Hello,

We run warehouses where goods stand on racks and carriers of up to 1000 kg. We need a low autonomous mobile chassis: a driverless vehicle that finds its own way, drives under a load and carries it on its flat top. We expect to take 200 a year.

The load's centre of gravity lies within 50 mm of the middle of the top and up to 750 mm above the floor. Laden, the chassis should reach at least 1.3 m/s and start on ramps of 3 %. It should stop from full speed within 1.2 m, even with one fault in the drive. It works 5 h on a charge of its 48 V battery, moving half of the time and laden on half of its trips, and charges itself at a dock.

Our floors are dry concrete, uneven by up to 8 mm over the length of a vehicle, so please keep 20 mm of ground clearance. To fit under the racks and turn on the spot in a 1250 mm aisle, it may be no more than 1150 mm long, 800 mm wide and 285 mm high. Our workshop hoist lifts 250 kg, so 240 kg is the limit for the empty vehicle.

Later we will fit modules on top, a lift first. They need firm fixing points and a connection with 48 V at 20 A, CAN and the stop circuit. Nothing may stand above the top when no module is fitted.

People work beside these vehicles. The design has to suit ISO 3691-4. A push of 400 N on a side must not jam a wheel, and two people must be able to push a dead vehicle out of the way. The battery has to come out without lifting the vehicle.

Please send us your proposal.

Regards,
Warehouse engineering

---

## What load and floor ask

I take 205 kg for the empty robot, of which 170 kg is frame, so 1205 kg moves when laden. With a rolling resistance of 1.5 %, a start at 0.2 m/s² up 3 % takes 1205 × (0.29 + 0.2 + 0.15) = 770 N. I set full speed at 1.5 m/s and the stop at 1.5 m/s², which takes 1.5² / 3 = 0.75 m.

The hard case is that stop down a 3 % ramp, with the load 50 mm ahead and 750 mm up. It decides where the frame must stand.

## Keeping two driven wheels on an uneven floor

| Choice | Taken | Rejected | Why it loses |
|---|---|---|---|
| Running gear | drive wheel and front caster on a rocker each side, two rear casters on the frame | all six wheels fixed | an 8 mm hollow leaves the drive wheels in the air |
| | | sprung drive wheels | the same laden grip takes 1.6 kN of spring force a wheel, 3.2 kN in all; the empty robot weighs 2.0 kN and would be lifted |
| Rocker pivot | 180 mm ahead of the axle | 100 mm ahead | more grip, but only 0.77 kN m hold the frame down against 1.26 kN m in the stop |
| Motor | behind and above the axle | in line with the wheel | an 80 mm motor on an axle at 75 mm reaches down to 35 mm, below the floor plate's top at 38 |
| Frame | welded plate | one casting | patterns and large machining for 200 a year |

At 180 mm, load and frame hold down with 9810 × 0.13 + 1668 × 0.247 = 1.69 kN m. The stop lifts with 1000 × 1.79 × 0.69 plus 0.02 for the frame, 1.26 kN m. The rear casters stay down.

The price is grip. With a trailing caster, the drive wheel takes 135/315 of the pivot's load. Both drive wheels carry about 30 % of the laden weight, and with the load centred the stop needs a friction of about 0.45 on the level and 0.55 down the ramp. Dry concrete gives about 0.6. With the load 50 mm aft the ramp takes about 0.6 too, and more if the load is also low, so the wheels may slip. That stop must be worked out before release, and its deceleration lowered if need be.

The rocker swings from −3.5° to +2.5°, which lets the drive wheel go 15 mm above to 11 mm below the casters' plane. Two polyurethane pads end the swing. On a higher crest the front caster lifts and a laden wheel takes about 5.7 kN. The rear pad then sees 5.7 × 180/72 = 14 kN, so it is only 2 mm thick, to give little. The 20 mm pivot pin sees 8.5 kN, mostly at its inner end, because the wheel stands outboard of the pad: about 6 kN × 18 mm = 108 N m, or 140 MPa.

In the worst stop, with the load also to one side, a front caster carries about 3.6 kN, against a rating of 500 kg. A rear caster alone on a high spot, swung round, with the load 50 mm aft and starting at 0.5 m/s², carries (2.67 + 0.34) / 0.48 = 6.3 kN, or 640 kg. It is rated for 800 kg.

## A drive that rises behind its axle

A 750 W, 3000 rpm servo motor drives each 150 mm wheel through two spur stages, 28:98 and 13:58, together 15.6:1.

- **Speed:** 3000 / 15.6 = 192 rpm, or 1.5 m/s.
- **Rated torque:** 2.39 × 15.6 × 0.97 = 36 N m a wheel. The ramp start needs 770/2 × 0.075 = 29.
- **Peak torque:** 108 N m. The stop down the ramp needs about 74.
- **Brake:** 4 N m × 15.6 / 0.075 = 833 N a wheel, enough to stop the robot at about 1.5 m/s² by itself on the level.
- **Slow teeth:** 108 / 0.0435 = 2.5 kN over 22 mm at module 1.5, about 190 MPa with a form factor of 2.5. The flanks govern, with about 1260 MPa at this peak; case-hardened steel takes about 1500.

The line of shafts rises at 22°, so the motor passes above the floor plate. The rocker plate is also the outer wall of the gear case, so the seats for hub, layshaft bearing and dowels are machined in one set-up. Two taper roller bearings, back to back, carry the wheel. A spacer ground to each pair sets their play.

## From deck to floor

The 8 mm deck rests on six posts. Two 8 mm rails, three bulkheads and 12 mm shelves take the load to pivots and rear casters. Each post cap has two M8 threads for a module, closed by blanking screws, and they also take lifting eyes. The module socket sits flush in the deck.

The corners follow a turning circle. An open slot under the front of the deck gives the laser scanner its view.

| Pieces | Material | Process and what it asks |
|---|---|---|
| Deck, floor plate, rails, bulkheads, shelves, stop forks | S355, 6 to 12 mm | laser; flat, with tenons that locate the frame for welding |
| Posts, caps, guides, rear stanchions | S235 | sawn tube or laser-cut plate, welded |
| Front stanchions, sensor bridges, mudguards | S235, DC01 | laser and bend; bend radii near the thickness |
| Covers | DC01, 2 mm | laser; end walls rolled with short flats between bends |
| Rockers, caster pads | S355, 16 and 12 mm | laser; rockers faced and bored |
| Gear cases, pivot clevises | 6061-T6 | milled from plate, cases from two sides and clevises from more |
| Gears, layshafts | 16MnCr5 | turned, hobbed, case-hardened, ground |
| Hubs, cores, sleeves / wheel shafts, pins | C45 / 42CrMo4 | turned or faced; bearing seats and pins ground |
| Tyres | polyurethane rubber | moulded on the core |
| Light strips | acrylic | laser |

Motors, casters, bearings, battery, servo drives, sensors, converters, computer and switches are bought.

## Power, stopping and leads

The 48 V, 30 Ah pack holds 1440 Wh, which allows 288 W for 5 h. Driving takes 177 N × 1.5 / 0.8 = 330 W laden and about 57 W empty. For the given duty that averages about 100 W, and electronics need about 100 W more.

A safety controller reads stop buttons, scanner, rear edge and wheel speeds. A stop ramps both drives down over wired inputs. If a wheel leaves its ramp, torque goes off and the brakes fall. A stop holds ½ × 1205 × 1.5² = 1.4 kJ, which the brake resistors can take if the battery refuses it. A key at the rear opens the brakes of a dead robot from an outside 24 V supply.

Power runs along the right rail and signals mostly along the left. Motor, brake and encoder leads stand in a free bow to the rocker.

## Building it, and getting back in

1. Weld the frame, then ream both pivot shelves from one jig so that the wheels run parallel.
2. Fit the floor and rail electrics.
3. Build each drive unit on the bench, slide it in from the side with its motor through the rail, and screw its clevis from above. The front stanchion closes the gap afterwards.
4. Fit the tested electronics tray, scanner, battery, covers and deck.
5. Hoist once, and set the frame down on stands before anyone reaches under it, for the casters and the nose's lower screws.

For service the nose, sides and rear cover come off separately. The battery slides out at the rear, after the cover and its retainer.

## Against the brief

| Target | Verdict |
|---|---|
| 1000 kg, 50 mm off centre, 750 mm up | tipping in the stop: met, 1.69 against 1.26 kN m; strength of the frame to be tested |
| 1.3 m/s; start on 3 % | met: 1.5 m/s; 29 of 36 N m |
| Stop in 1.2 m with one fault | to be tested; estimates 0.8 m, and 1.05 m with a failed ramp |
| 5 h | to be tested |
| Charging at a dock | two contacts in the rear wall; docking to be tested |
| Uneven by 8 mm | travel of the drive wheels met: 11 mm down, 15 mm up; on a twisted floor one rear caster can lift, and grip there is to be tested |
| Clearance 20 mm | met as drawn, unladen and with new wheels, with little to spare for wear: 21 mm under the front casters' forks, 23 mm under the gear case with the rocker at its lower stop; the front casters' wheels must be changed once worn from 75 to 73 mm, which takes 1 mm of the 21, and the drive wheels' tyres once worn from 150 to 144 mm, which takes 3 mm of the 23; how far the wheels flatten under load must still be worked out, and the fork's size confirmed by the caster's maker |
| 1150 × 800 × 285 mm | met: 1028 × 723 × 255 mm over buttons and safety edge |
| Turn in 1250 mm | met: 1091 mm over the safety edge |
| 240 kg | estimate 205 kg, to be weighed |
| Modules, flush top | fixing and flush top met: twelve M8 threads and a flush socket; it has 48 V, CAN and the stop circuit, but socket and fuse are rated at just 20 A, so a steady 20 A isn't shown and may need larger ones |
| 400 N on a side | to be tested; about 3 mm expected of a 4 mm gap to the tyre |
| Pushing a dead robot | brakes open by key; effort to be tested |
| Battery out without lifting | met: 270 mm wide, it slides out between guides 272 mm apart |
| ISO 3691-4 | to be assessed |
| 200 a year | no piece needs a large casting or press tool |

Weak spots that remain:

- On a wet floor the drive wheels grip too little for the full stop. The brief's floors are dry, and the manual must bar the robot from wet ones; the scanner's field at full speed, 1.9 m, assumes a friction of 0.3.
- The scanner cannot see behind, so reversing is held to 0.1 m/s.
- On a crest beyond its range a laden rocker squeezes its pad and goes a few tenths of a degree too far. The pad then sees about 22 MPa; if it fails a test at that, it must be larger or harder.

design.py (build123d, millimetres) builds the pieces and their assembly, and ends with product, the parts list, where each made piece names the folder of its shop programs. Its other words: bodies: what moves as one, the first standing still; joins: how the copies of a body hold; joints: a tree, each at 0 in the pose drawn; stops: copies that meet at the end of a range; couples: gears, screws, belts and cables; rolls: how it runs on the floor; cables: drawn only; order: each copy with the way it comes from, and how far; show: about six seconds of the product at work; along: threaded on before the wire is fixed; carries: the load of its use; yearly: how many are made in a year; spec: the ratings, loads, sizes and flows of such a product; drives: what moves each axis; tools: tool points with their payload. Part 1 of 4:

FILE: design.py
"""Autonomous mobile chassis for 1000 kg: a welded frame on two rear casters and two rockers, each with a geared drive wheel and a front caster.

The nose points to -x, the left side is -y, and the origin lies on the floor between the drive wheels.
"""

import math
from collections import namedtuple

from build123d import *


# ---------------------------------------------------------------- body
LENGTH, WIDTH, HEIGHT = 1000, 710, 255
SKIRT_Z, LEDGE_Z = 32, 190
DECK_T, SKIN = 8, 2
EDGE_BREAK = 0.3  # milled on deck, floor plate and rockers, brushed on the covers
DECK_Z = HEIGHT - DECK_T
FACET_R = 500
END_BENDS = [(19, 150), (23, FACET_R), (48, 25)]  # angle and outside radius, from the centre face to the side
BEND_LAND = 3  # straight between two rolled bends
PLAY, SLOT_PLAY, SEAM, DECK_GAP = 0.2, 0.4, 0.5, 1  # round a fitted piece, round a tenon, between coated covers, under the loaded deck
SLOT_X, SLOT_R = -82, 30  # back wall of the scanner slot
POSTS = {"front": (-205, 154), "middle": (87, 174), "rear": (354, 239)}
DECK_PITCH = (50, 25)  # in each group one diagonal holds the deck, and the other is free for a top module or lifting eyes
OUTLET_AT, OUTLET = (-131, -220), (20, 15)  # flush socket for a top module: diameter and height
RISER_OUTSIDE, RISER_BORE, RISER_THREAD = [(22, 9), (19.6, 3), (28, 50)], 14.5, (16, 12)  # M22 and M16 x 1.5; it stands deep in the slot
SCANNER_X, SCANNER_D = -425, 68
SCANNER_HOLE_X, SCANNER_HOLE_D = -431, 86
BUTTON_Z, BUTTON_HOLE = 90, 22.3
PORT_ANGLE, PORT_Z, PORT_W, PORT_H = 30.2, 118, 160, 40
POCKET_T, POCKET_DEPTH, POCKET_GAP = 1.5, 15, 0.1
USB_AT, HDMI_AT, LAN_AT = [(-45.5, 7.5), (-45.5, -7.5), (4.5, 7.5)], (4.5, -7.5), (52, 0)
USB_MOUTH, HDMI_MOUTH, LAN_MOUTH = (15, 7), (16, 7), (15, 13)
SOCKET_PITCH, SOCKET_DEPTH = 28, 22
SIDE_FRONT, SIDE_REAR = -332, 374
FRONT_SCREWS = [(-326, 77), (-326, 127), (-326, 176)]
REAR_SCREWS = [(330, 86), (330, 156), (330, 224)]
STEP_X, STEP_Z, STEP_ANGLE, STEP_R = -100, (141.5, 183), 56, 26  # seam between band and panel
LIGHT_X, LIGHT_W = (-270, 262), 14
GUIDE_T, GUIDE_LAP, LED_T = 2, 8, 2
STOP_AT, STOP_HEAD, STOP_CROWN, STOP_TRAVEL = (114, 217.5), 34, 5.5, 5  # the crown stands further out of the cup than it travels
CUP_OUTSIDE = [(40, 22), (42, 19), (45, 1)]  # diameter and length of each step
CUP_THREAD, CUP_WASHER = (22, 38), (42.2, 52, 2.5)  # M42 x 1.5
CUP_INSIDE = [(22.3, 2), (37, 40)]
ANTENNA_AT = (-135, 60)
RIB_W, RIB_T, RIB_X, RIB_GAP, REAR_RIB_Z = 20, 4, 380, 0.1, 232
RIB_SCREWS = [(-488, -118), (-488, 118)]
VENT_Z, VENT_SLOT, VENT_PITCH, VENT_COUNT = 175, (50, 5), 16, 13
COVER_Z, COVER_PITCH, COVER_RISE, COVER_GAP = 140, (220, 120), 30, 1  # the rear cover's screws and standoffs, and its play round the charge block
CHARGE_Z, CHARGE_PITCH, CHARGE_BLOCK, CHARGE_R, CHARGE_LEAD = 99, 70, (150, 56, 34), 6, 1.5
CHARGE_SCREWS, CHARGE_SINK, CHARGE_POCKET = (130, 36), (8, 9), (24, 24)
CONTACT_STEPS, CONTACT_THREAD, CONTACT_NUT, LUG, LUG_BARREL = [(8, 26), (30, 3)], 21, (8, 13, 6.8), (14, 1), (7, 10, 22)
EDGE, EDGE_Z, EDGE_OUTLET = (25, 30), 49, (-100, 10, 6)  # safety edge: depth and height; y, diameter and length of its cable outlet
EDGE_TIP, EDGE_TAPER, EDGE_BLEND = 7, 55, 60  # it wraps both rear corners, thinning at this angle to stay inside the stop buttons' width
TAB, TAB_HOLE, TAB_Y = (26, 24, 6), 16, 95

# ---------------------------------------------------------------- frame
FLOOR_T, WEB_T, SHELF_T, CAP_T = 6, 8, 12, 10
FLOOR_Z = SKIRT_Z + FLOOR_T
FLOOR_INSET = SKIN + 1
RAIL_Y, RAIL_X, RAIL_NOSE_Z = 150, (-420, 462), 130
LOW_Z, HIGH_Z = LEDGE_Z - SKIN, DECK_Z - CAP_T  # top of the frame under the ledge and under the caps
FRONT_BULKHEAD_X, PIVOT_BULKHEAD_X, REAR_BULKHEAD_X, BEAM_H, FRAME_Y = -246, -84, 228, 30, 345
PIVOT_SHELF_Z, PIVOT_SHELF_TENON, TONGUE = 136, -120, (-282, 270)  # x and y of the shelf's tongue, which carries the front stop pad
GATE_R = 8
FRONT_GATE = (TONGUE[1] - GATE_R, 46, PIVOT_SHELF_Z + SHELF_T + PLAY)  # a bulkhead is cut away for the rocker outboard of this y, between these heights
PIVOT_GATE = (200, 0, PIVOT_SHELF_Z)
BULKHEAD_HOLE = (236, 195, 56)
LEDGE_SCREW_X, LEDGE_SCREW_Y = -135, 90
LEDGE_SCREWS = [p for side in (-1, 1) for p in ((FRONT_BULKHEAD_X, side * LEDGE_SCREW_Y), (LEDGE_SCREW_X, side * RAIL_Y))]
TENON_L, RAIL_TENONS, BULKHEAD_TENON, PIVOT_TENON = 40, (-395, -20, 420), 290, 177
SHELF_X, SHELF_REACH, SHELF_TENON = (REAR_BULKHEAD_X + WEB_T / 2, 420), 498, 330
POST, POST_WALL, POST_R, CAP_LIP = (80, 40), 3, 6, 3
MIDDLE_POST_H = 42
BACKING_Y, BACKING_Z = WIDTH / 2 - SKIN - SEAM, 110  # where the frame stands behind the side panels
FORK, FORK_T, FORK_GAP, FORK_BEND, FORK_ROOT = 84, 8, (58, 236), 220, 60  # backs the side band on both sides of a stop button
WHEEL_BAY = ((-225, 150), 202)
SILL_X, SILL_T, SILL_PITCH, SILL_THREAD = (77, 207), 6, 34, 16  # a sill backs the side panel from the tyre to each end of the bay
# twin-wheel casters: place (x, y, turn of the plate), diameter and width of a wheel, trail, height, plate to EN 12532 with its holes and screws, race, and the well in the floor
Caster = namedtuple("Caster", "at wheel trail height plate pitch screw race well")
FRONT_CASTER = Caster((-340, 232, 90), (75, 36), 25, 110, (85, 100, 8), (60, 80), 8, 78, 156)
REAR_CASTER = Caster((330, 250, 0), (100, 40), 30, 135, (110, 135, 10), (80, 105), 10, 100, 186)
CASTER_LEG = 8
SHELF_Z = REAR_CASTER.height + SHELF_T
FRONT_STANCHION, REAR_STANCHION = (FRONT_SCREWS[0][0], 40, LOW_Z - 2, 5), (329, 28, HIGH_Z, 8)  # x, width, top, thickness
STANCHION_FOOT, STANCHION_SCREWS = 35, [(-10, 22), (10, 22)]
MOTOR_WINDOW = 106
RAIL_WINDOWS = [(-165, 166, 26, 26), (20, 212, 30, 30), (320, 203, 70, 40), (15, 118, 30, 30)]  # x, z, length, height
LINER_T, LINER_LIP = 1.5, 4
BATTERY, BATTERY_NICHE, BATTERY_PITCH, BATTERY_SCREW_Z = (274, 270, 145), (50, 55), 200, 110
BATTERY_PLAY, BATTERY_FLARE, BATTERY_STOP = 1, (30, 7), (20, 50)  # at each side; mouth and toe of a guide
RETAINER_W, RETAINER_Z, RETAINER_T, RETAINER_OPENING, RETAINER_SCREW_Z = 320, (70, 210), 6, (196, 128), (85, 195)
BRIDGE, BRIDGE_T, BRIDGE_FOOT, BRIDGE_PITCH, SENSOR_PITCH = (70, 100, 87), 3, 26, (46, 130), 50
TRAY_X, TRAY_W, TRAY_T, TRAY_RISE = (-385, -100), 284, 5, 10
TRAY_SCREWS = [(x, y) for x in (-375, -270, -110) for y in (-133, 133)]
TRAY_Z = FLOOR_Z + TRAY_RISE + TRAY_T
BOARD_AT, BOARD, BOARD_RISE = (-175, -70), (130, 100, 1.6), 8
BOARD_HOLES, BOARD_HOLE = [(x, y) for x in (-60, 0, 60) for y in (-45, 45)], 3.2
BOARD_ROWS = {37: ("CAN computer", "CAN left drive", "CAN right drive", "battery", "button", "supply"),
              -37: ("CAN module", "sounder", "left light", "right light", "safety")}
BOARD_PLUGS = {name: (-45 + 18 * k, y) for y, names in BOARD_ROWS.items() for k, name in enumerate(names)}

# ---------------------------------------------------------------- wheel drive; lists of steps run from inboard to outboard
WHEEL_D, WHEEL_W, WHEEL_Y, CORE_D = 150, 50, 299, 110
TREAD_GROOVES, TREAD_GROOVE = 68, 2
AXLE_Z = WHEEL_D / 2
CORE_INSIDE = [(94, 37), (30, 6), (94, 7)]
WHEEL_PCD = 48
ROCKER_Y, ROCKER_T = 279, 15
SKIM, SKIM_X, CLAMP_HOLES = 1, -66, [(-250, 18), (-76, -13)]  # the plate is faced for the gear case, and held by two holes meanwhile
PIVOT_X, PIVOT_Z = -180, 62  # the frame's front tipping line; the rocker shares its load 3 : 4 between drive wheel and front caster
SWING = (-3.5, 2.5)  # the drive wheel 15 above to 11 below the casters' plane
ARM_X, ARM_Z, ARM_RISE, ARM_HEEL = -375, (94, 138), (-314, -294), -305  # the arm's tip, where its top rises and where its underside falls
SADDLE, SADDLE_Z = (34, 50), 105  # under the clevis: half its length at the bottom and at the top
ARM_R, CASTER_PAD, CASTER_PAD_Y, CASTER_PAD_CUT = 8, (104, 92), ROCKER_Y - SKIM, 14
GUARD_R, GUARD_T, GUARD_W, GUARD_LEG = 80, 1.5, 50, (-10, 43)  # mudguard; its legs run between these heights over the axle
GUARD_EAR, GUARD_SCREW = (97, 14), (91, 19)  # reach and width; x and height
LINE_ANGLE = 22  # slope of the line of the three shafts
FAST_MODULE, FAST_TEETH = 1.25, (28, 98)
SLOW_MODULE, SLOW_TEETH, SLOW_SHIFT = 1.5, (13, 58), 0.4
PRESSURE_ANGLE, BACKLASH = 20, 0.06
LAY_U = SLOW_MODULE * sum(SLOW_TEETH) / 2
MOTOR_U = LAY_U + FAST_MODULE * sum(FAST_TEETH) / 2
RATIO = FAST_TEETH[1] / FAST_TEETH[0] * SLOW_TEETH[1] / SLOW_TEETH[0]
GRIP, SEAT, BALL_SEAT, CONE_SLIP, SLIP = 0.02, 0.015, 0.006, 0.01, 0.04  # on a shaft: pressed gear, outer cone, ball bearing, inner cone, sliding fit
CHAMFER = 0.5
TAPER_BEARING, BALL_BEARING, SEAL = (25, 47, 15), (12, 32, 10), (35, 52, 7)  # 32005, 6201, DIN 3760
CUP_SEAT, RING_SEAT = TAPER_BEARING[1] - 0.025, BALL_BEARING[1] + 0.012  # N7 and H7
HUB_SHOULDER = 6  # between the cups
# The spacer between the cones is drawn for bearings of nominal width. ISO 492 widths (T +0.2, B -0.12) ask for up to 0.64 more, the press fits for 0.1
# and the play for 0.03: each is ground from a longer blank to its own hub and pair of bearings, 6.0 to 6.8.
SPACER, SPACER_BLANK = (25.1, 30, HUB_SHOULDER), 6.9
HUB_SEAT, HUB_PCD = 60, 76
HUB_OUTSIDE = [(HUB_SEAT - SLIP, ROCKER_T), (90, 8), (62, 22)]
HUB_INSIDE = [(CUP_SEAT, 15), (42, HUB_SHOULDER), (CUP_SEAT, 16.5), (SEAL[1], 7.5)]
SHAFT_Y = 246
SHAFT_STEPS = [(20, 7.5), (18.4, 2.5), (22 - SLIP / 2, 23.5), (TAPER_BEARING[0] - CONE_SLIP, 20.5), (TAPER_BEARING[0] + SEAT, 15), (SEAL[0], 11), (64, 10), (30 - SLIP, 5)]  # M20 x 1 at its end
OUTPUT_GEAR_Y, OUTPUT_GEAR_BORE = 255, 22
OUTPUT_GEAR_STEPS = [(SLOW_MODULE * (SLOW_TEETH[1] + 2 - 2 * SLOW_SHIFT), 22), (32, 2)]
LAYSHAFT_Y = 218.5
END_CAP = (14, 3)  # closes the hole in the rocker through which an anvil backs the layshaft
LAYSHAFT_STEPS = [(BALL_BEARING[0] + BALL_SEAT, 9.5), (16 + GRIP, 18), (SLOW_MODULE * (SLOW_TEETH[0] + 2 + 2 * SLOW_SHIFT), 31), (16, 2), (BALL_BEARING[0] + BALL_SEAT, 9.5)]
FAST_GEAR_Y, FAST_GEAR_BORE, FAST_GEAR_HOLES = 230, 16, (6, 25, 76)
FAST_GEAR_STEPS = [(FAST_MODULE * (FAST_TEETH[1] + 2), 14), (26, 2)]
PINION_Y, MOTOR_SHAFT, END_WASHER = 219, 19, (26, 3)
PINION_STEPS = [(30, 10), (FAST_MODULE * (FAST_TEETH[0] + 2), 18.5)]
# DIN 6885 keys: width, length, depth in the shaft, depth in the hub, y of the middle
SHAFT_KEY, LAY_KEY, MOTOR_KEY = (6, 20, 3.5, 2.8, 267.5), (5, 14, 3, 2.3, 237), (6, 20, 3.5, 2.8, 233)
CASE_H, CASE_FLOOR = 67, 16
CASE_Y = ROCKER_Y - CASE_H
CASE_LUGS, CASE_DOWELS, LUG_R = [(150, 47), (88, 62), (-48, 25)], [(166, 0), (-54, 0)], 7
CASE_SCREWS = [(u, side * v) for u, v in CASE_LUGS for side in (1, -1)]
CASE_HALF = [(166, 34, 8), (*CASE_LUGS[0], LUG_R), (*CASE_LUGS[1], LUG_R), (LAY_U, 0, 69.5), (0, 0, 50), (*CASE_LUGS[2], LUG_R)]
CASE_OUTLINE = [*CASE_HALF, (*CASE_DOWELS[1], LUG_R), *[(u, -v, r) for u, v, r in reversed(CASE_HALF)]]
CASE_ROOM = [(MOTOR_U, 0, 22), (LAY_U, 0, 64), (0, 0, 46), (LAY_U, 0, 64)]
RING_RELIEF, PINION_HOLE, DOWEL = (24, 1), 42, (6, 20)
DOWEL_SLOT = (DOWEL[0] + 1, DOWEL[0] + SLIP)  # one dowel places the gear case; the other, at the motor's end, clocks it in a slot along the line of shafts
MOTOR_FRAME, MOTOR_SPIGOT, MOTOR_PCD, MOTOR_FLANGE = 80, (70, 3), 90, 10  # face of a frame 80 servo motor
MOTOR_L, BRAKE, ENCODER = 100, (76, 38), (62, 24)
O_RING, O_RING_GROOVE = (74, 1.5), (2.2, 1.15)  # width and depth of a face groove round the spigot's bore: squeezed 23 %, filled to 70 %
SLEEVE_Y, SLEEVE_SEAT, SLEEVE_PCD, EYE_R = 239, 38, 54, 33
SLEEVE_STEPS = [(36, ROCKER_Y - SLEEVE_Y), (SLEEVE_SEAT - SLIP, ROCKER_T), (66, 8), (36, 23)]
BUSH, BUSH_FLANGE = (20, 26, 20), (32, 3)
BUSH_GRIP, DOWEL_GRIP, SEAL_GRIP, END_FLOAT = 0.05, 0.012, 0.2, 0.3  # r7, m6, rubber rim; of the layshaft
CLEVIS_W, CLEVIS_CHEEK, CLEVIS_BACK, CLEVIS_TOE, CLEVIS_R = 50, 16, 24, 20, 11
CLEVIS_PITCH, CLEVIS_DOWEL_PITCH, CLEVIS_DOWEL_IN, CLEVIS_SEAT_DEPTH = (30, 54), 108, 12, 14
PIN_Y, PIN_L, PIN_SLOT = 208, 136, 3.5
KEEPER, KEEPER_PITCH, KEEPER_RISE = (36, 21, 4), 20, 19
PAD, PAD_X = (40, 30, 2), (-260, -108)  # under the pivot shelf, ahead of the pivot and behind it; thin, so that a laden rocker stops with its motor clear

# ---------------------------------------------------------------- bought electrics
# case (length, width, height), pitch of its two screws along its length, and the sockets on its top (x, y, diameter)
COMPUTER = ((150, 116, 50), 164, {"USB 1": (-60, 42, 9), "USB 2": (-42, 42, 9), "USB 3": (-24, 42, 9), "HDMI": (-4, 42, 12), "service": (18, 42, 12), "scanner": (39, 42, 12),
                                  "radio": (60, 42, 12), "CAN": (-48, -42, 9), "inertial": (-16, -42, 9), "camera": (16, -42, 12), "supply": (48, -42, 12)})
RADIO = ((70, 50, 26), 82, {"LAN": (-22, 0, 12), "left antenna": (22, -12, 7), "right antenna": (22, 12, 7)})
CONVERTER = ((64, 54, 32), 76, {"in": (22, 0, 12), "out 1": (-20, -14, 12), "out 2": (0, -14, 12), "out 3": (-20, 14, 12), "out 4": (0, 14, 12)})
SAFETY = ((120, 70, 70), 132, {name: (-46 + 23 * column, -22 + 22 * row, 11) for row, names in enumerate((
    ("board", "module", "station", "left torque off", "left speed"),
    ("scanner", "left quick stop", "brakes", "left stop", "right stop"),
    ("supply", "right quick stop", "contactor", "right torque off", "right speed"))) for column, name in enumerate(names)})
SERVO_DRIVE = ((130, 76, 36), 144, {"encoder": (53, 0, 12), "motor": (28, 0, 16), "supply": (3, 0, 16), "CAN": (-22, -16, 12), "logic": (-22, 16, 9),
                                    "torque off": (-48, -16, 9), "speed": (-48, 16, 9), "quick stop": (-35, 0, 9), "resistor": (15, 26, 12)})
RESISTOR = ((88, 36, 24), 100, {"in": (33, 0, 12)})
CONTACTOR = ((54, 54, 62), 68, {"in": (14, 12, 14), "out": (14, -12, 14), "coil": (-14, 0, 8)})
BRAKE_MODULE = ((54, 54, 30), 68, {"safety": (-14, -13, 10), "release": (-14, 13, 10), "left": (14, -13, 9), "right": (14, 13, 9)})
DISTRIBUTOR = ((80, 64, 40), 92, {"plus": (29, 21, 14), "minus": (29, -21, 14), "to contactor": (10, 21, 14), "from contactor": (-9, 21, 14),
                                  "right drive": (-29, 21, 14), "left drive": (-29, -21, 14), "12 V": (-9, -21, 10), "24 V": (10, -21, 10), "module": (0, 0, 12)})
INERTIAL = ((36, 36, 20), 48, {"USB": (0, 0, 9)})
FUSE = ((66, 30, 26), 80, {"in": (20, 0, 14), "out": (-20, 0, 14)})
ISOLATOR = ((64, 64, 26), 74, {"in": (22, 22, 14), "out": (-22, 22, 14)})
SPEAKER = ((56, 56, 26), 70, {"in": (0, 0, 8)})
STATION = ((100, 36, 60), 112, {"edge": (-30, 0, 9), "safety": (0, 0, 11), "release": (30, 0, 11)})
EAR_T, SOCKET_H, BOARD_PLUG_H, SUPPLY_PLUG_H, LOOP_R = 3, 8, 7, 11, 40
COMPUTER_AT, RADIO_AT, SAFETY_AT = (-320, -35, 90), (-335, 93, 0), (-175, 22, 0)  # x, y, turn
CONVERTER_AT = [(-240, 93, 0), (-148, 93, 0)]
SERVO_AT, BRIDGE_AT = [(0, -104, 0), (0, 104, 0)], [(0, 0, 90), (SCANNER_X, 0, 0)]
RESISTOR_AT = [(-18, -178, 0), (-18, 178, 0)]
DISTRIBUTOR_AT, INERTIAL_AT, SPEAKER_AT = (126, 0, 0), (-428, 110, 0), (-428, -110, 0)
CONTACTOR_AT, FUSE_AT, STATION_AT = (-32, 175, 0), (415, 215, 0), (440, 160, 90)  # x, z, turn on a rail; the brake module faces the contactor
ISOLATOR_AT = (304, 193, 90)  # y, z, turn on the rear bulkhead
KNOB, KNOB_SHAFT, KNOB_HOLE = (40, 22), (10, 114), 64  # the isolator's handle lies behind a hole in the rear wall
CONTROL, CONTROL_PITCH, CONTROL_RISE, STATION_WINDOW = (22, 14), 30, 40, (96, 34)  # so do reset button, brake key and 24 V inlet
CAMERA_WINDOW, SPEAKER_WINDOW = 76, 44
CLIP, CLIP_BORE = (20, 20, 1), 17
CLIPS = {-1: [(268, 197), (205, 197), (120, 222), (-40, 222)], 1: [(268, 197), (205, 197), (-40, 222)]}  # x, z on the inside of each rail, clear of the battery's way

# ---------------------------------------------------------------- screws: clearance hole, pitch, and head (diameter, height, key)
CLEAR = {2.5: 2.9, 3: 3.4, 4: 4.5, 5: 5.5, 6: 6.6, 8: 9, 10: 11}
PITCH = {2.5: 0.45, 3: 0.5, 4: 0.7, 5: 0.8, 6: 1, 8: 1.25, 10: 1.5, 12: 1.75}
CAP_HEAD = {3: (5.5, 3, 2.5), 4: (7, 4, 3), 5: (8.5, 5, 4), 6: (10, 6, 5), 8: (13, 8, 6), 10: (16, 10, 8)}
BUTTON_HEAD = {2.5: (4.7, 1.4, 1.5), 4: (7.6, 2.2, 2.5), 5: (9.5, 2.75, 3), 8: (14, 4.4, 5)}
SUNK_HEAD = 11.2  # ISO 10642 M5
SIDES = (-1, 1)
UP = (Align.CENTER, Align.CENTER, Align.MIN)
DOWN = (Align.CENTER, Align.CENTER, Align.MAX)


# ================================================================ shared geometry
def sin(angle):
    return math.sin(math.radians(angle))


def cos(angle):
    return math.cos(math.radians(angle))


def turned_by(x, y, angle):
    return x * cos(angle) - y * sin(angle), x * sin(angle) + y * cos(angle)


def grid(pitch, centre=(0, 0)):
    return [(centre[0] + i * pitch[0] / 2, centre[1] + j * pitch[1] / 2) for i in SIDES for j in SIDES]


def circle_of(count, pcd, start=0, centre=(0, 0)):
    return [(centre[0] + pcd / 2 * cos(start + 360 * k / count), centre[1] + pcd / 2 * sin(start + 360 * k / count)) for k in range(count)]


def long(steps):
    return sum(length for _, length in steps)


def placed(points, at):
    """Points of a piece that stands at (x, y, turn)."""
    return [(at[0] + x, at[1] + y) for x, y in (turned_by(*p, at[2]) for p in points)]


def ears(unit, at=(0, 0, 0)):
    """The two screws of a bought unit that stands at (x, y, turn)."""
    return circle_of(2, unit[1], at[2], at[:2])


def end_corners():
    """Start and end of each bend of an end, as (depth behind the centre face, distance from the first bend)."""
    depth = across = heading = 0
    corners = []
    for angle, radius in END_BENDS:
        if heading:
            depth, across = depth + BEND_LAND * sin(heading), across + BEND_LAND * cos(heading)
        start = (depth, across)
        depth += radius * (cos(heading) - cos(heading + angle))
        across += radius * (sin(heading + angle) - sin(heading))
        heading += angle
        corners.append((start, (depth, across)))
    return corners


END_FLAT = WIDTH / 2 - end_corners()[-1][1][1]  # half of the centre face
CORNER_X = LENGTH / 2 - end_corners()[-1][1][0]  # where the straight side begins
FACET_CENTRE = (LENGTH / 2 - end_corners()[1][0][0] - FACET_R * cos(END_BENDS[0][0]), END_FLAT + end_corners()[1][0][1] - FACET_R * sin(END_BENDS[0][0]))
POST_HEIGHT = {"front": HIGH_Z - LOW_Z, "middle": MIDDLE_POST_H, "rear": HIGH_Z - SHELF_Z}
CAP_SCREWS, CAP_THREADS = ([(side * DECK_PITCH[0] / 2, way * side * DECK_PITCH[1] / 2) for side in SIDES] for way in SIDES)
DECK_SCREWS, MODULE_THREADS = ([(x + u, side * y + v) for x, y in POSTS.values() for side in SIDES for u, v in points] for points in (CAP_SCREWS, CAP_THREADS))
FRONT_CASTERS, REAR_CASTERS = ([(x, side * y, turn) for side in SIDES] for x, y, turn in (FRONT_CASTER.at, REAR_CASTER.at))
LAY_AT, MOTOR_AT = turned_by(LAY_U, 0, LINE_ANGLE), turned_by(MOTOR_U, 0, LINE_ANGLE)
EYE_AT = (PIVOT_X, PIVOT_Z - AXLE_Z)
CLEVIS_Y, CLEVIS_GAP = SLEEVE_Y + long(SLEEVE_STEPS) / 2, long(SLEEVE_STEPS) + 2 * (BUSH_FLANGE[1] + PLAY)
CLEVIS_L, CLEVIS_TOP = CLEVIS_GAP + 2 * CLEVIS_CHEEK, PIVOT_SHELF_Z - PIVOT_Z
CLEVIS_SCREWS, CLEVIS_DOWELS = grid(CLEVIS_PITCH, (PIVOT_X, CLEVIS_Y)), circle_of(2, CLEVIS_DOWEL_PITCH, 90, (PIVOT_X, CLEVIS_Y))
KEEPER_Y = CLEVIS_Y - CLEVIS_L / 2 - KEEPER[2]
SILL_Y = CLEVIS_Y + (CLEVIS_L - CLEVIS_CHEEK) / 2  # under the clevis's outer cheek
SILL_HOLES = circle_of(2, SILL_PITCH, 0, (-PIVOT_X, 0))
FRONT_SILL_SCREWS, REAR_SILL_SCREWS = ([(end * x, side * SILL_Y) for side in SIDES for x, _ in SILL_HOLES] for end in SIDES)
COVER_SCREWS = grid(COVER_PITCH, (0, COVER_Z))
RETAINER_SCREWS = [(side * RAIL_Y, z) for side in SIDES for z in RETAINER_SCREW_Z]
BATTERY_SCREWS = circle_of(2, BATTERY_PITCH, 0, (0, BATTERY_SCREW_Z))
STANCHION_AT = [(FRONT_STANCHION[0], side * (WIDTH / 2 - SKIN), 90 + 90 * side) for side in SIDES]
SOCKETS = [*[(at, USB_MOUTH) for at in USB_AT], (HDMI_AT, HDMI_MOUTH), (LAN_AT, LAN_MOUTH)]
SOCKET_SCREWS = [p for at, _ in SOCKETS for p in circle_of(2, SOCKET_PITCH, 0, at)]
FLOOR_UNITS = [(SERVO_DRIVE, SERVO_AT[0]), (SERVO_DRIVE, SERVO_AT[1]), (DISTRIBUTOR, DISTRIBUTOR_AT), (RESISTOR, RESISTOR_AT[0]), (RESISTOR, RESISTOR_AT[1]),
               (INERTIAL, INERTIAL_AT), (SPEAKER, SPEAKER_AT)]
TRAY_UNITS = [(COMPUTER, COMPUTER_AT), (RADIO, RADIO_AT), (SAFETY, SAFETY_AT), (CONVERTER, CONVERTER_AT[0]), (CONVERTER, CONVERTER_AT[1])]
RAIL_UNITS = [(CONTACTOR, CONTACTOR_AT), (FUSE, FUSE_AT), (STATION, STATION_AT)]
FLOOR_UNIT_SCREWS, TRAY_UNIT_SCREWS, RAIL_UNIT_SCREWS = ([p for unit, at in units for p in ears(unit, at)] for units in (FLOOR_UNITS, TRAY_UNITS, RAIL_UNITS))
ISOLATOR_SCREWS = ears(ISOLATOR, ISOLATOR_AT)
BRIDGE_SCREWS = [p for at in BRIDGE_AT for p in placed(grid(BRIDGE_PITCH), at)]
FOOT_SCREWS = [p for at in STANCHION_AT for p in placed(STANCHION_SCREWS, at)]


def on_facet(angle, radius, side=-1, end=-1):
    """A point on the radius of a facet, angle degrees off the robot's length."""
    return end * (FACET_CENTRE[0] + radius * cos(angle)), side * (FACET_CENTRE[1] + radius * sin(angle))


KNOB_ANGLE, STATION_ANGLE = (math.degrees(math.asin((y - FACET_CENTRE[1]) / FACET_R)) for y in (ISOLATOR_AT[0] - 10, RAIL_Y + WEB_T / 2 + CONTROL_RISE))
REAR_CUT = math.degrees(math.asin((SIDE_REAR + SEAM - CORNER_X) / (END_BENDS[-1][1] - SKIN)))  # so much of its last bend the rear wall leaves to the side panel
# x, y of each cover tab's root on its wall, and the way in which it points
TABS = [(-LENGTH / 2 + SKIN, side * TAB_Y, 0) for side in SIDES]
TABS += [(*on_facet(PORT_ANGLE, FACET_R - SKIN - PLAY, side), -side * PORT_ANGLE) for side in SIDES]
TAB_SCREWS = [(x + TAB_HOLE * cos(way), y + TAB_HOLE * sin(way)) for x, y, way in TABS]


def plan(inset=0.0):
    """The robot's outline seen from above, inset all round."""
    with BuildSketch() as outline:
        with BuildLine():
            edge = Line((LENGTH / 2 - inset, 0), (LENGTH / 2 - inset, END_FLAT))
            for k, (angle, radius) in enumerate(END_BENDS):
                if k:
                    edge = Line(edge @ 1, edge @ 1 + (edge % 1) * BEND_LAND)
                edge = JernArc(edge @ 1, edge % 1, radius - inset, angle)
            Polyline(edge @ 1, (0, (edge @ 1).Y), (0, 0), (LENGTH / 2 - inset, 0))
        make_face()
        mirror(about=Plane.XZ)
        mirror(about=Plane.YZ)
    return outline.sketch


def span(x0, x1, y0, y1):
    """A rectangle between these limits."""
    return Face(Wire.make_polygon([(x0, y0), (x1, y0), (x1, y1), (x0, y1)]))


def window(length, height):
    with BuildSketch() as opening:
        if length > height:
            SlotOverall(length, height)
        else:
            Circle(height / 2)
    return opening.sketch


def behind(centre, angle):
    """All that lies behind two rays, which leave centre and its mirror image angle degrees off the robot's length."""
    (x, y), (u, v) = centre, turned_by(LENGTH, 0, angle)
    return Face(Wire.make_polygon([(x, y), (x, -y), (x + u, -y - v), (2 * LENGTH, 0), (x + u, y + v)]))


def tangents(circles):
    """For circles (x, y, r) taken anticlockwise: the direction of the normal of the tangent from each to the next."""
    return [math.degrees(math.atan2(b[1] - a[1], b[0] - a[0]) - math.acos((a[2] - b[2]) / math.dist(a[:2], b[:2]))) for a, b in zip(circles, [*circles[1:], circles[0]])]


def hull(circles):
    """The face inside a band stretched round these circles."""
    normals = tangents(circles)
    rim = lambda c, angle: (c[0] + c[2] * cos(angle), c[1] + c[2] * sin(angle))
    with BuildSketch() as outline:
        with BuildLine():
            for k, c in enumerate(circles):
                enter, leave = normals[k - 1], normals[k]
                ThreePointArc(rim(c, enter), rim(c, enter + (leave - enter) % 360 / 2), rim(c, leave))
                Line(rim(c, leave), rim(circles[(k + 1) % len(circles)], leave))
        make_face()
    return outline.sketch


def contour(steps, bore=False):
    """Points (radius, z) along stepped diameters, with a chamfer on each corner that stands out."""
    way, z, points = (1 if bore else -1), 0, []
    for k, (d, length) in enumerate(steps):
        r = d / 2
        cut = [min(CHAMFER, length / 4) if not 0 <= j < len(steps) or way * (steps[j][0] - d) > 2 * CHAMFER + SLIP else 0 for j in (k - 1, k + 1)]
        points += [(r + way * cut[0], z), (r, z + cut[0])] if cut[0] else [(r, z)]
        z += length
        points += [(r, z - cut[1]), (r + way * cut[1], z)] if cut[1] else [(r, z)]
    return points


def half_section(outside, inside=None):
    """The sketch that a turned piece is revolved from."""
    core = contour(inside, bore=True) if inside else [(0, 0), (0, long(outside))]
    with BuildSketch(Plane.XZ) as section:
        Polygon(*contour(outside), *reversed(core), align=None)
    return section.sketch


def tooth_outline(module, teeth, shift=0.0):
    """Involute spur teeth, one of them centred on +x, with tips that reach past the blank."""
    pitch_r = module * teeth / 2
    base_r, root_r, tip_r = pitch_r * cos(PRESSURE_ANGLE), pitch_r - module * (1.25 - shift), pitch_r + module * (1.05 + shift)
    involute = lambda r: math.tan(math.acos(min(base_r / r, 1))) - math.acos(min(base_r / r, 1))
    thick = module * (math.pi / 2 + 2 * shift * math.tan(math.radians(PRESSURE_ANGLE))) - BACKLASH
    half = lambda r: math.degrees(thick / (2 * pitch_r) + involute(pitch_r) - involute(r))
    radii = (max(base_r, root_r), (max(base_r, root_r) * 3 + tip_r * 2) / 5, tip_r)
    edges = []
    for k in range(teeth):
        middle, step = 360 * k / teeth, 360 / teeth
        rise, fall = ([turned_by(r, 0, middle + way * half(r)) for r in radii] for way in SIDES)
        feet = [turned_by(root_r, 0, middle + angle) for angle in (-half(root_r), half(root_r), step - half(root_r))]
        edges += [Edge.make_three_point_arc(*rise), Edge.make_line(rise[2], fall[2]), Edge.make_three_point_arc(*fall), Edge.make_line(feet[1], feet[2])]
        if base_r > root_r:
            edges += [Edge.make_line(feet[0], rise[0]), Edge.make_line(fall[0], feet[1])]
    return Face(Wire(edges))


def tooth_gaps(module, teeth, shift=0.0):
    """What the hob takes out of a blank."""
    with BuildSketch() as gaps:
        Circle(module * (teeth / 2 + 2))
        add(tooth_outline(module, teeth, shift), mode=Mode.SUBTRACT)
    return gaps.sketch


def keyseat(key, d, z):
    """The sketch of a round-ended keyseat, on its floor, on the +x side of a shaft."""
    with BuildSketch(Plane((d / 2 - key[2], 0, z), (0, 0, 1), (1, 0, 0))) as seat:
        SlotOverall(key[1], key[0])
    return seat.sketch


def under_step(drop, x0, x1):
    """All of a side between x0 and x1 that lies under the stepped seam, when that is lowered by drop."""
    low, high = STEP_Z[0] - drop, STEP_Z[1] - drop
    foot = STEP_X + drop * math.tan(math.radians(STEP_ANGLE / 2))
    head = foot + (high - low) / math.tan(math.radians(STEP_ANGLE))
    with BuildSketch() as side:
        Polygon((x0, SKIRT_Z), (x1, SKIRT_Z), (x1, high), (head, high), (foot, low), (x0, low), align=None)
        fillet(side.vertices().sort_by_distance((foot, low))[0], STEP_R + drop)
        fillet(side.vertices().sort_by_distance((head, high))[0], STEP_R - drop)
    return side.sketch


def along_step(top, bottom, over=0.0):
    """A strip that follows the seam from top to bottom below it, longer than the light by over at each end."""
    with BuildSketch() as strip:
        add(under_step(top, LIGHT_X[0] - over, LIGHT_X[1] + over))
        add(under_step(bottom, SIDE_FRONT, SIDE_REAR), mode=Mode.SUBTRACT)
    return strip.sketch


def channel(width, height, t, plane):
    """A U of sheet, open upward, with inside radii of one thickness; width and height are outside."""
    with BuildSketch(plane) as u:
        Rectangle(width, height, align=(Align.CENTER, Align.MIN))
        fillet(u.vertices().group_by(Axis.Y)[0], 2 * t)
        with Locations((0, t + height)):
            RectangleRounded(width - 2 * t, 2 * height, t, mode=Mode.SUBTRACT)
    return u.sketch


def drill(points, d, z0, z1):
    """Cuts holes along z out of the part that is being built."""
    with Locations(*[(x, y, z0) for x, y in points]):
        Cylinder(d / 2, z1 - z0, align=UP, mode=Mode.SUBTRACT)


def lead_in(points, d, z, way):
    """Chamfers the mouths of holes that open at z, upward for way 1 and downward for -1."""
    with Locations(*[Plane((x, y, z), z_dir=(0, 0, -way)) for x, y in points]):
        Cone(d / 2 + CHAMFER, d / 2, CHAMFER, align=UP, mode=Mode.SUBTRACT)


def break_edges(sheet, t):
    """Chamfers the cut edges of the sheet that is being built: those that border only one face wider than its thickness."""
    skins = [face for face in sheet.faces() if 2 * face.area / sum(edge.length for edge in face.edges()) > t + PLAY]
    borders = [edge for face in skins for edge in face.edges()]
    chamfer([edge for edge in borders if borders.count(edge) == 1], EDGE_BREAK)


def drill_along(points, way, d, depth):
    """Cuts holes from these points along way."""
    with Locations(*[Plane(point, z_dir=way) for point in points]):
        Cylinder(d / 2, depth, align=UP, mode=Mode.SUBTRACT)


def tap_blind(points, way, d, depth):
    """Cuts tapped holes, with the tap drill's run-out, from these points along way."""
    drill_along(points, way, d, depth)
    drill_along(points, way, d - PITCH[d], depth + 2 * PITCH[d])


# ================================================================ deck and covers
def deck_outline():
    """The deck with its opening for the module socket."""
    with BuildSketch() as outline:
        add(plan())
        with Locations(OUTLET_AT):
            Circle(OUTLET[0] / 2 + DECK_GAP, mode=Mode.SUBTRACT)
    return outline.sketch


def make_deck():
    with BuildPart() as deck:
        extrude(deck_outline(), DECK_T)
        break_edges(deck, DECK_T)
        with Locations(*[(x, y, DECK_T) for x, y in DECK_SCREWS]):
            CounterSinkHole(CLEAR[5] / 2, SUNK_HEAD / 2, counter_sink_angle=90)
        with Locations(*[(x, y, DECK_T) for x, y in MODULE_THREADS]):
            CounterSinkHole(CLEAR[8] / 2, CLEAR[8] / 2 + EDGE_BREAK, counter_sink_angle=90)
    return deck.part


def make_nose_wall():
    with BuildPart() as wall:
        with BuildSketch():
            add(plan())
            add(plan(SKIN), mode=Mode.SUBTRACT)
            add(span(-LENGTH, SIDE_FRONT - SEAM, -WIDTH, WIDTH), mode=Mode.INTERSECT)
        extrude(amount=LEDGE_Z - SKIRT_Z)
        with BuildSketch(Plane.YZ.offset(-LENGTH / 2)), Locations((0, BUTTON_Z - SKIRT_Z)):
            Circle(BUTTON_HOLE / 2)
        extrude(amount=SKIN, mode=Mode.SUBTRACT)
        with BuildSketch(Plane((*on_facet(PORT_ANGLE, FACET_R), PORT_Z - SKIRT_Z), (sin(PORT_ANGLE), -cos(PORT_ANGLE), 0), (cos(PORT_ANGLE), sin(PORT_ANGLE), 0))):
            Rectangle(PORT_W, PORT_H)
        extrude(amount=POCKET_DEPTH, both=True, mode=Mode.SUBTRACT)
        break_edges(wall, SKIN)
    return wall.part


def ledge_blank(until):
    """The ledge seen from above, back to x = until."""
    with BuildSketch() as blank:
        add(plan(SKIN + SEAM))
        add(span(-LENGTH, until, -WIDTH, WIDTH), mode=Mode.INTERSECT)
        with Locations((SCANNER_HOLE_X, 0)):
            Circle(SCANNER_HOLE_D / 2, mode=Mode.SUBTRACT)
        for side in SIDES:
            with Locations((POSTS["front"][0], side * POSTS["front"][1])):
                RectangleRounded(POST[0] + 10, POST[1] + 10, POST_R + 5, mode=Mode.SUBTRACT)
            with Locations((ANTENNA_AT[0], side * ANTENNA_AT[1])):
                Circle(CLEAR[6] / 2, mode=Mode.SUBTRACT)
        with Locations(*LEDGE_SCREWS, *RIB_SCREWS):
            Circle(CLEAR[5] / 2, mode=Mode.SUBTRACT)  # room to centre the seam
        with Locations(OUTLET_AT):
            Circle((RISER_OUTSIDE[0][0] + SEAM) / 2, mode=Mode.SUBTRACT)
    return blank.sketch


SLOT_WALL_H = DECK_Z - LOW_Z - DECK_GAP


def make_ledge():
    with BuildPart() as ledge:
        extrude(ledge_blank(SLOT_X - SLOT_R), SKIN)
        with BuildSketch(Plane.XZ):
            with Locations((SLOT_X - SLOT_R, SLOT_R + SKIN)):
                Circle(SLOT_R + SKIN)
                Circle(SLOT_R, mode=Mode.SUBTRACT)
            add(span(SLOT_X - SLOT_R, SLOT_X + SKIN, 0, SLOT_R + SKIN), mode=Mode.INTERSECT)
            add(span(SLOT_X, SLOT_X + SKIN, SLOT_R + SKIN, SLOT_WALL_H))
        extrude(amount=WIDTH / 2 - SKIN - SEAM, both=True)
        break_edges(ledge, SKIN)
    return ledge.part


def pocket_rim(x):
    """How far the rim, which follows the nose wall, stands in front of the pocket's back, x from the middle."""
    return POCKET_DEPTH - (FACET_R - SKIN) + math.sqrt((FACET_R - SKIN) ** 2 - x ** 2)


def pocket_openings():
    with BuildSketch() as openings:
        for at, mouth in SOCKETS:
            with Locations(at):
                Rectangle(*mouth)
        with Locations(*SOCKET_SCREWS):
            Circle(CLEAR[2.5] / 2)
    return openings.sketch


def make_port_pocket():
    t = POCKET_T
    with BuildPart() as pocket:
        extrude(channel(PORT_H + 2 * t, POCKET_DEPTH + 2 * t, t, Plane.YZ), PORT_W / 2 - t, both=True)
        with Locations((0, 0, t + POCKET_DEPTH - FACET_R + SKIN)):
            Cylinder(FACET_R - SKIN, 2 * PORT_H, rotation=(90, 0, 0), mode=Mode.INTERSECT)
        extrude(channel(PORT_W + 2 * t, t + pocket_rim(PORT_W / 2 + t), t, Plane.XZ), PORT_H / 2 - t, both=True)
        extrude(pocket_openings(), t, mode=Mode.SUBTRACT)
    return pocket.part


def rear_face_openings():
    """Vents, the charge block's window, the screws and the safety edge's outlet, by y and height above the skirt."""
    with BuildSketch() as openings:
        with Locations((0, VENT_Z - SKIRT_Z)), GridLocations(VENT_PITCH, 0, VENT_COUNT, 1):
            SlotOverall(*VENT_SLOT, rotation=90)
        with Locations((0, CHARGE_Z - SKIRT_Z)):
            RectangleRounded(CHARGE_BLOCK[0] + 2 * COVER_GAP, CHARGE_BLOCK[1] + 2 * COVER_GAP, CHARGE_R + COVER_GAP)
        with Locations(*[(y, z - SKIRT_Z) for y, z in COVER_SCREWS]):
            Circle(CLEAR[6] / 2)  # room to centre the seams
        with Locations((EDGE_OUTLET[0], EDGE_Z - SKIRT_Z)):
            Circle((EDGE_OUTLET[1] + SEAM) / 2)
    return openings.sketch


def make_rear_wall():
    with BuildPart() as wall:
        with BuildSketch():
            add(plan())
            add(plan(SKIN), mode=Mode.SUBTRACT)
            add(behind((CORNER_X, WIDTH / 2 - END_BENDS[-1][1]), 90 - REAR_CUT), mode=Mode.INTERSECT)
        extrude(amount=DECK_Z - SKIRT_Z - DECK_GAP)
        extrude(Plane.YZ.offset(LENGTH / 2) * rear_face_openings(), SKIN, both=True, mode=Mode.SUBTRACT)
        for side, angle, z, size in ((1, KNOB_ANGLE, ISOLATOR_AT[1], (KNOB_HOLE, KNOB_HOLE)), (-1, STATION_ANGLE, STATION_AT[1], STATION_WINDOW)):
            with BuildSketch(Plane((*on_facet(angle, FACET_R, side, 1), z - SKIRT_Z), (0, 0, 1), (cos(angle), side * sin(angle), 0))):
                add(window(*size))
            extrude(amount=3 * SKIN, both=True, mode=Mode.SUBTRACT)
        break_edges(wall, SKIN)
    return wall.part


def rib_outline(end):
    """A strip that is welded along the inside of an end cover."""
    with BuildSketch() as strip:
        add(plan(SKIN + RIB_GAP))
        add(plan(SKIN + RIB_W), mode=Mode.SUBTRACT)
        add(span(*sorted((end * RIB_X, end * LENGTH)), -WIDTH, WIDTH), mode=Mode.INTERSECT)
    return strip.sketch


def make_nose_rib():
    with BuildPart() as rib:
        extrude(rib_outline(-1), RIB_T)
        drill(RIB_SCREWS, 4, 0, RIB_T)
    return rib.part


def make_rear_rib():
    with BuildPart() as rib:
        extrude(rib_outline(1), RIB_T)
    return rib.part


def make_outlet_riser():
    top, (d, depth) = long(RISER_OUTSIDE), RISER_THREAD
    with BuildPart() as riser:
        revolve(half_section(RISER_OUTSIDE), Axis.Z)
        drill([(0, 0)], RISER_BORE, 0, top)
        drill([(0, 0)], d, top - depth, top)
    return riser.part


def make_cover_tab():
    with BuildPart() as tab:
        with BuildSketch() as outline:
            Rectangle(TAB[0], TAB[1], align=(Align.MIN, Align.CENTER))
            fillet(outline.vertices().group_by(Axis.X)[-1], 6)
        extrude(amount=TAB[2])
        drill([(TAB_HOLE, 0)], 5, 0, TAB[2])
    return tab.part


def make_side_panel():
    with BuildPart() as panel:
        with BuildSketch():
            add(under_step(SEAM, SIDE_FRONT, SIDE_REAR))
            add(along_step(-1, LIGHT_W + SEAM, SEAM), mode=Mode.SUBTRACT)
        extrude(amount=SKIN)
        break_edges(panel, SKIN)
        drill(FRONT_SCREWS[:2] + REAR_SCREWS[:2], CLEAR[4], 0, SKIN)
    return panel.part


def make_side_band():
    top = DECK_Z - DECK_GAP
    with BuildPart() as band:
        with BuildSketch() as outline:
            Polygon((SIDE_FRONT, AXLE_Z), (SIDE_REAR, AXLE_Z), (SIDE_REAR, top), (SLOT_X, top), (SLOT_X, LEDGE_Z), (SIDE_FRONT, LEDGE_Z), align=None)
            fillet(outline.vertices().sort_by_distance((SLOT_X, LEDGE_Z))[0], SLOT_R)
            add(under_step(0, -LENGTH, LENGTH), mode=Mode.SUBTRACT)
        extrude(amount=SKIN)
        break_edges(band, SKIN)
        drill([FRONT_SCREWS[2], REAR_SCREWS[2]], CLEAR[4], 0, SKIN)
        drill([STOP_AT], CUP_OUTSIDE[1][0] + SEAM, 0, SKIN)
    return band.part


def make_diffuser():
    with BuildPart() as diffuser:
        extrude(along_step(SEAM, LIGHT_W), SKIN)
    return diffuser.part


def make_light_guide():
    with BuildPart() as guide:
        extrude(along_step(-GUIDE_LAP, LIGHT_W + GUIDE_LAP, GUIDE_LAP), GUIDE_T)
    return guide.part

def make_stop_cup():
    with BuildPart() as cup:
        revolve(half_section(CUP_OUTSIDE, CUP_INSIDE), Axis.Z)
    return cup.part


def make_charge_block():
    """z = 0 lies on the battery retainer; each stud's nuts and lug lie in a pocket that opens upward."""
    (length, width, height), studs = CHARGE_BLOCK, circle_of(2, CHARGE_PITCH)
    with BuildPart() as block:
        with BuildSketch():
            RectangleRounded(length, width, CHARGE_R)
        extrude(amount=height)
        chamfer(block.edges().group_by(Axis.Z)[-1], CHARGE_LEAD)
        with BuildSketch(), Locations(*[(x, width / 2) for x, _ in studs]):
            SlotCenterToCenter(width, CHARGE_POCKET[0], rotation=90)
        extrude(amount=CHARGE_POCKET[1], mode=Mode.SUBTRACT)
        drill(studs, CONTACT_STEPS[0][0] + PLAY, 0, height)
        drill(grid(CHARGE_SCREWS), CLEAR[4], 0, height)
        drill(grid(CHARGE_SCREWS), CHARGE_SINK[0], height - CHARGE_SINK[1], height)
    return block.part


def make_charge_contact():
    with BuildPart() as contact:
        revolve(half_section(CONTACT_STEPS), Axis.Z)
    return contact.part


# ================================================================ frame
FLOOR_TAPS = {4: FLOOR_UNIT_SCREWS + TRAY_SCREWS, 5: BRIDGE_SCREWS + FOOT_SCREWS, 6: REAR_SILL_SCREWS}
LEDGE_TAPS = [(side * LEDGE_SCREW_Y, LOW_Z, WEB_T / 2) for side in SIDES]
RAIL_LEDGE_TAP = [(LEDGE_SCREW_X, LOW_Z, WEB_T / 2)]
RETAINER_TAPS = [(RAIL_X[1], z, WEB_T / 2) for z in RETAINER_SCREW_Z]
EDGE_THREAD = {4: 12, 6: 14}  # depth of blind threads
BULKHEADS = [(FRONT_BULKHEAD_X, LOW_Z, BULKHEAD_TENON), (PIVOT_BULKHEAD_X, LOW_Z, PIVOT_TENON), (REAR_BULKHEAD_X, HIGH_Z, BULKHEAD_TENON)]  # x, top, y of the tenons


def floor_outline():
    """The floor with its wheel bays, caster wells and windows."""
    with BuildSketch() as outline:
        add(plan(FLOOR_INSET))
        for caster, places in ((FRONT_CASTER, FRONT_CASTERS), (REAR_CASTER, REAR_CASTERS)):
            with Locations(*[(x, y) for x, y, _ in places]):
                Circle(caster.well / 2, mode=Mode.SUBTRACT)
        Circle(CAMERA_WINDOW / 2, mode=Mode.SUBTRACT)
        with Locations(SPEAKER_AT[:2]):
            Circle(SPEAKER_WINDOW / 2, mode=Mode.SUBTRACT)
        (x0, x1), y = WHEEL_BAY
        with Locations(*[((x0 + x1) / 2, side * WIDTH / 2) for side in SIDES]):
            RectangleRounded(x1 - x0, WIDTH - 2 * y, 15, mode=Mode.SUBTRACT)
    return outline.sketch


def make_floor_plate():
    with BuildPart() as floor:
        extrude(floor_outline(), FLOOR_T)
        break_edges(floor, FLOOR_T)
        with BuildSketch():
            for side in SIDES:
                with Locations(*[(x, side * RAIL_Y) for x in RAIL_TENONS]):
                    Rectangle(TENON_L + SLOT_PLAY, WEB_T + SLOT_PLAY)
                with Locations(*[(x, side * tenon) for x, _, tenon in BULKHEADS]):
                    Rectangle(WEB_T + SLOT_PLAY, TENON_L + SLOT_PLAY)
        extrude(amount=FLOOR_T, mode=Mode.SUBTRACT)
        drill(TAB_SCREWS, CLEAR[5] + 1, 0, FLOOR_T)
        for d, points in FLOOR_TAPS.items():
            drill(points, d, 0, FLOOR_T)
    return floor.part


def make_rail():
    (front, rear), step = RAIL_X, SLOT_X + 6
    reach = (MOTOR_AT[0] - EYE_AT[0], MOTOR_AT[1] - EYE_AT[1])
    with BuildPart() as rail:
        with BuildSketch():
            Polygon((front, FLOOR_Z), (rear, FLOOR_Z), (rear, HIGH_Z), (step, HIGH_Z), (step, LOW_Z), (front + 90, LOW_Z), (front, RAIL_NOSE_Z), align=None)
            with Locations(*[(x, FLOOR_Z) for x in RAIL_TENONS]):
                Rectangle(TENON_L, 2 * (FLOOR_T - 1))
            with Locations(*[(x, top) for x, top, _ in BULKHEADS]):
                Rectangle(WEB_T + SLOT_PLAY, 2 * BEAM_H, mode=Mode.SUBTRACT)
            with Locations((PIVOT_SHELF_TENON, PIVOT_SHELF_Z + SHELF_T / 2), (SHELF_TENON, SHELF_Z - SHELF_T / 2)):
                Rectangle(TENON_L + SLOT_PLAY, SHELF_T + SLOT_PLAY, mode=Mode.SUBTRACT)
            ends = [(PIVOT_X + x, PIVOT_Z + z, MOTOR_WINDOW / 2) for x, z in (turned_by(*reach, -angle) for angle in SWING)]
            add(hull(ends), mode=Mode.SUBTRACT)  # the motor swings in it
            for x, z, length, height in RAIL_WINDOWS:
                with Locations((x, z)):
                    add(window(length, height), mode=Mode.SUBTRACT)
        extrude(amount=WEB_T)
        drill(RAIL_UNIT_SCREWS, 4, 0, WEB_T)
        tap_blind(RETAINER_TAPS, (-1, 0, 0), 4, EDGE_THREAD[4])
        tap_blind(RAIL_LEDGE_TAP, (0, -1, 0), 4, EDGE_THREAD[4])
    return rail.part


def bulkhead_outline(sizes, gate=None):
    """A bridge over both rails with a tenon under each leg; at its gate it is open to the side."""
    _, top, tenon = sizes
    with BuildSketch() as outline:
        add(span(-FRAME_Y, FRAME_Y, FLOOR_Z, top))
        add(span(-BACKING_Y, BACKING_Y, FLOOR_Z, BACKING_Z))
        with Locations((0, FLOOR_Z)):
            Rectangle(2 * RAIL_Y + WEB_T + SLOT_PLAY, 2 * (top - BEAM_H - FLOOR_Z), mode=Mode.SUBTRACT)
        for side in SIDES:
            with Locations((side * tenon, FLOOR_Z)):
                Rectangle(TENON_L, 2 * (FLOOR_T - 1))
            if gate:
                with Locations((side * WIDTH, (gate[1] + gate[2]) / 2)):
                    RectangleRounded(2 * (WIDTH - gate[0]), gate[2] - gate[1], GATE_R, mode=Mode.SUBTRACT)
    return outline.sketch


def make_front_bulkhead():
    with BuildPart() as bulkhead:
        extrude(bulkhead_outline(BULKHEADS[0], FRONT_GATE), WEB_T)
        tap_blind(LEDGE_TAPS, (0, -1, 0), 4, EDGE_THREAD[4])
    return bulkhead.part


def make_pivot_bulkhead():
    with BuildPart() as bulkhead:
        extrude(bulkhead_outline(BULKHEADS[1], PIVOT_GATE), WEB_T)
    return bulkhead.part


def make_rear_bulkhead():
    y, z, d = BULKHEAD_HOLE
    with BuildPart() as bulkhead:
        extrude(bulkhead_outline(BULKHEADS[2]), WEB_T)
        drill([(side * y, z) for side in SIDES], d, 0, WEB_T)
        drill(ISOLATOR_SCREWS, 4, 0, WEB_T)
    return bulkhead.part


def make_pivot_shelf():
    inner = RAIL_Y + WEB_T / 2
    with BuildPart() as shelf:
        with BuildSketch():
            add(span(FRONT_BULKHEAD_X + WEB_T / 2, PIVOT_BULKHEAD_X - WEB_T / 2, inner, FRAME_Y))
            add(span(TONGUE[0], PIVOT_X, TONGUE[1], FRAME_Y))
            with Locations((PIVOT_SHELF_TENON, inner)):
                Rectangle(TENON_L, 2 * (WEB_T - 1))
        extrude(amount=SHELF_T)
        drill(CLEVIS_SCREWS, CLEAR[8], 0, SHELF_T)
        drill(CLEVIS_DOWELS, DOWEL[0] + SLIP / 2, 0, SHELF_T)
    return shelf.part


CASTER_SHELF_SCREWS = placed(grid(REAR_CASTER.pitch), REAR_CASTER.at)


def make_caster_shelf():
    (x0, x1), inner = SHELF_X, RAIL_Y + WEB_T / 2
    with BuildPart() as shelf:
        with BuildSketch():
            Polygon((x0, inner), (x1, inner), (x1, (SHELF_REACH - x1 * cos(PORT_ANGLE)) / sin(PORT_ANGLE)), ((SHELF_REACH - FRAME_Y * sin(PORT_ANGLE)) / cos(PORT_ANGLE), FRAME_Y), (x0, FRAME_Y), align=None)
            with Locations((SHELF_TENON, inner)):
                Rectangle(TENON_L, 2 * (WEB_T - 1))
        extrude(amount=SHELF_T)
        drill(CASTER_SHELF_SCREWS, REAR_CASTER.screw, 0, SHELF_T)
    return shelf.part


def post(height):
    with BuildPart() as tube:
        with BuildSketch():
            RectangleRounded(*POST, POST_R)
            RectangleRounded(POST[0] - 2 * POST_WALL, POST[1] - 2 * POST_WALL, POST_R - POST_WALL, mode=Mode.SUBTRACT)
        extrude(amount=height)
    return tube.part


def make_front_post():
    return post(POST_HEIGHT["front"])


def make_middle_post():
    return post(POST_HEIGHT["middle"])


def make_rear_post():
    return post(POST_HEIGHT["rear"])


def make_post_cap():
    with BuildPart() as cap:
        with BuildSketch():
            RectangleRounded(POST[0] + 2 * CAP_LIP, POST[1] + 2 * CAP_LIP, POST_R + CAP_LIP)
        extrude(amount=CAP_T)
        drill(CAP_SCREWS, 5, 0, CAP_T)
        drill(CAP_THREADS, 8, 0, CAP_T)
    return cap.part


def make_stop_fork():
    (post_x, post_y), x = POSTS["middle"], STOP_AT[0]
    root = post_y + POST[1] / 2
    with BuildPart() as fork:
        with BuildSketch():
            Polygon((post_x - FORK_ROOT / 2, root), (post_x + FORK_ROOT / 2, root), (x + FORK / 2, FORK_BEND), (x + FORK / 2, BACKING_Y),
                    (x - FORK / 2, BACKING_Y), (x - FORK / 2, FORK_BEND), align=None)
            with Locations((x, BACKING_Y)):
                RectangleRounded(FORK_GAP[0], 2 * (BACKING_Y - FORK_GAP[1]), 12, mode=Mode.SUBTRACT)
        extrude(amount=FORK_T)
    return fork.part


STANCHION_TAPS = [(0, 0, z - FLOOR_Z) for _, z in FRONT_SCREWS]


def make_front_stanchion():
    """An angle that is screwed to the floor once the rocker is in; its outer face lies on y = 0."""
    _, width, top, t = FRONT_STANCHION
    with BuildPart() as angle:
        with BuildSketch(Plane.YZ):
            with BuildLine():
                FilletPolyline((t / 2, top - FLOOR_Z), (t / 2, t / 2), (STANCHION_FOOT, t / 2), radius=1.5 * t)
            trace(line_width=t)
        extrude(amount=width / 2, both=True)
        drill(STANCHION_SCREWS, CLEAR[5], 0, t)
        drill_along(STANCHION_TAPS, (0, 1, 0), 4, t)
    return angle.part


def make_rear_stanchion():
    x, width, top, t = REAR_STANCHION
    with BuildPart() as bar:
        with BuildSketch() as outline:
            add(span(x - width / 2, x + width / 2, FLOOR_Z, top))
            fillet(outline.vertices().group_by(Axis.Y)[-1], 4)
        extrude(amount=t)
        drill(REAR_SCREWS, 4, 0, t)
    return bar.part


def make_sill():
    """Backs the side panel's lower edge beside the tyre: one is screwed on the floor behind it, and one under the clevis ahead of it."""
    half = BACKING_Y - SILL_Y
    with BuildPart() as sill:
        with BuildSketch() as outline:
            add(span(*SILL_X, -half, half))
            fillet(outline.vertices(), SILL_T / 2)
        extrude(amount=SILL_T)
        drill(SILL_HOLES, CLEAR[6], 0, SILL_T)
    return sill.part


def make_battery_guide():
    """Is welded to a rail along its top: its mouth flares, and its toe stops the battery."""
    rear, inner, outer = RAIL_X[1], BATTERY[1] / 2 + BATTERY_PLAY, RAIL_Y - WEB_T / 2
    seat, (flare, opening), (toe, reach) = rear - BATTERY[0] - SEAM, BATTERY_FLARE, BATTERY_STOP
    with BuildPart() as guide:
        with BuildSketch():
            Polygon((rear, outer), (seat - toe, outer), (seat - toe, outer - reach), (seat, outer - reach), (seat, inner), (rear - flare, inner), (rear, inner + opening), align=None)
        extrude(amount=WEB_T)
    return guide.part


RETAINER_THREADS = {5: COVER_SCREWS, 4: grid(CHARGE_SCREWS, (0, CHARGE_Z))}
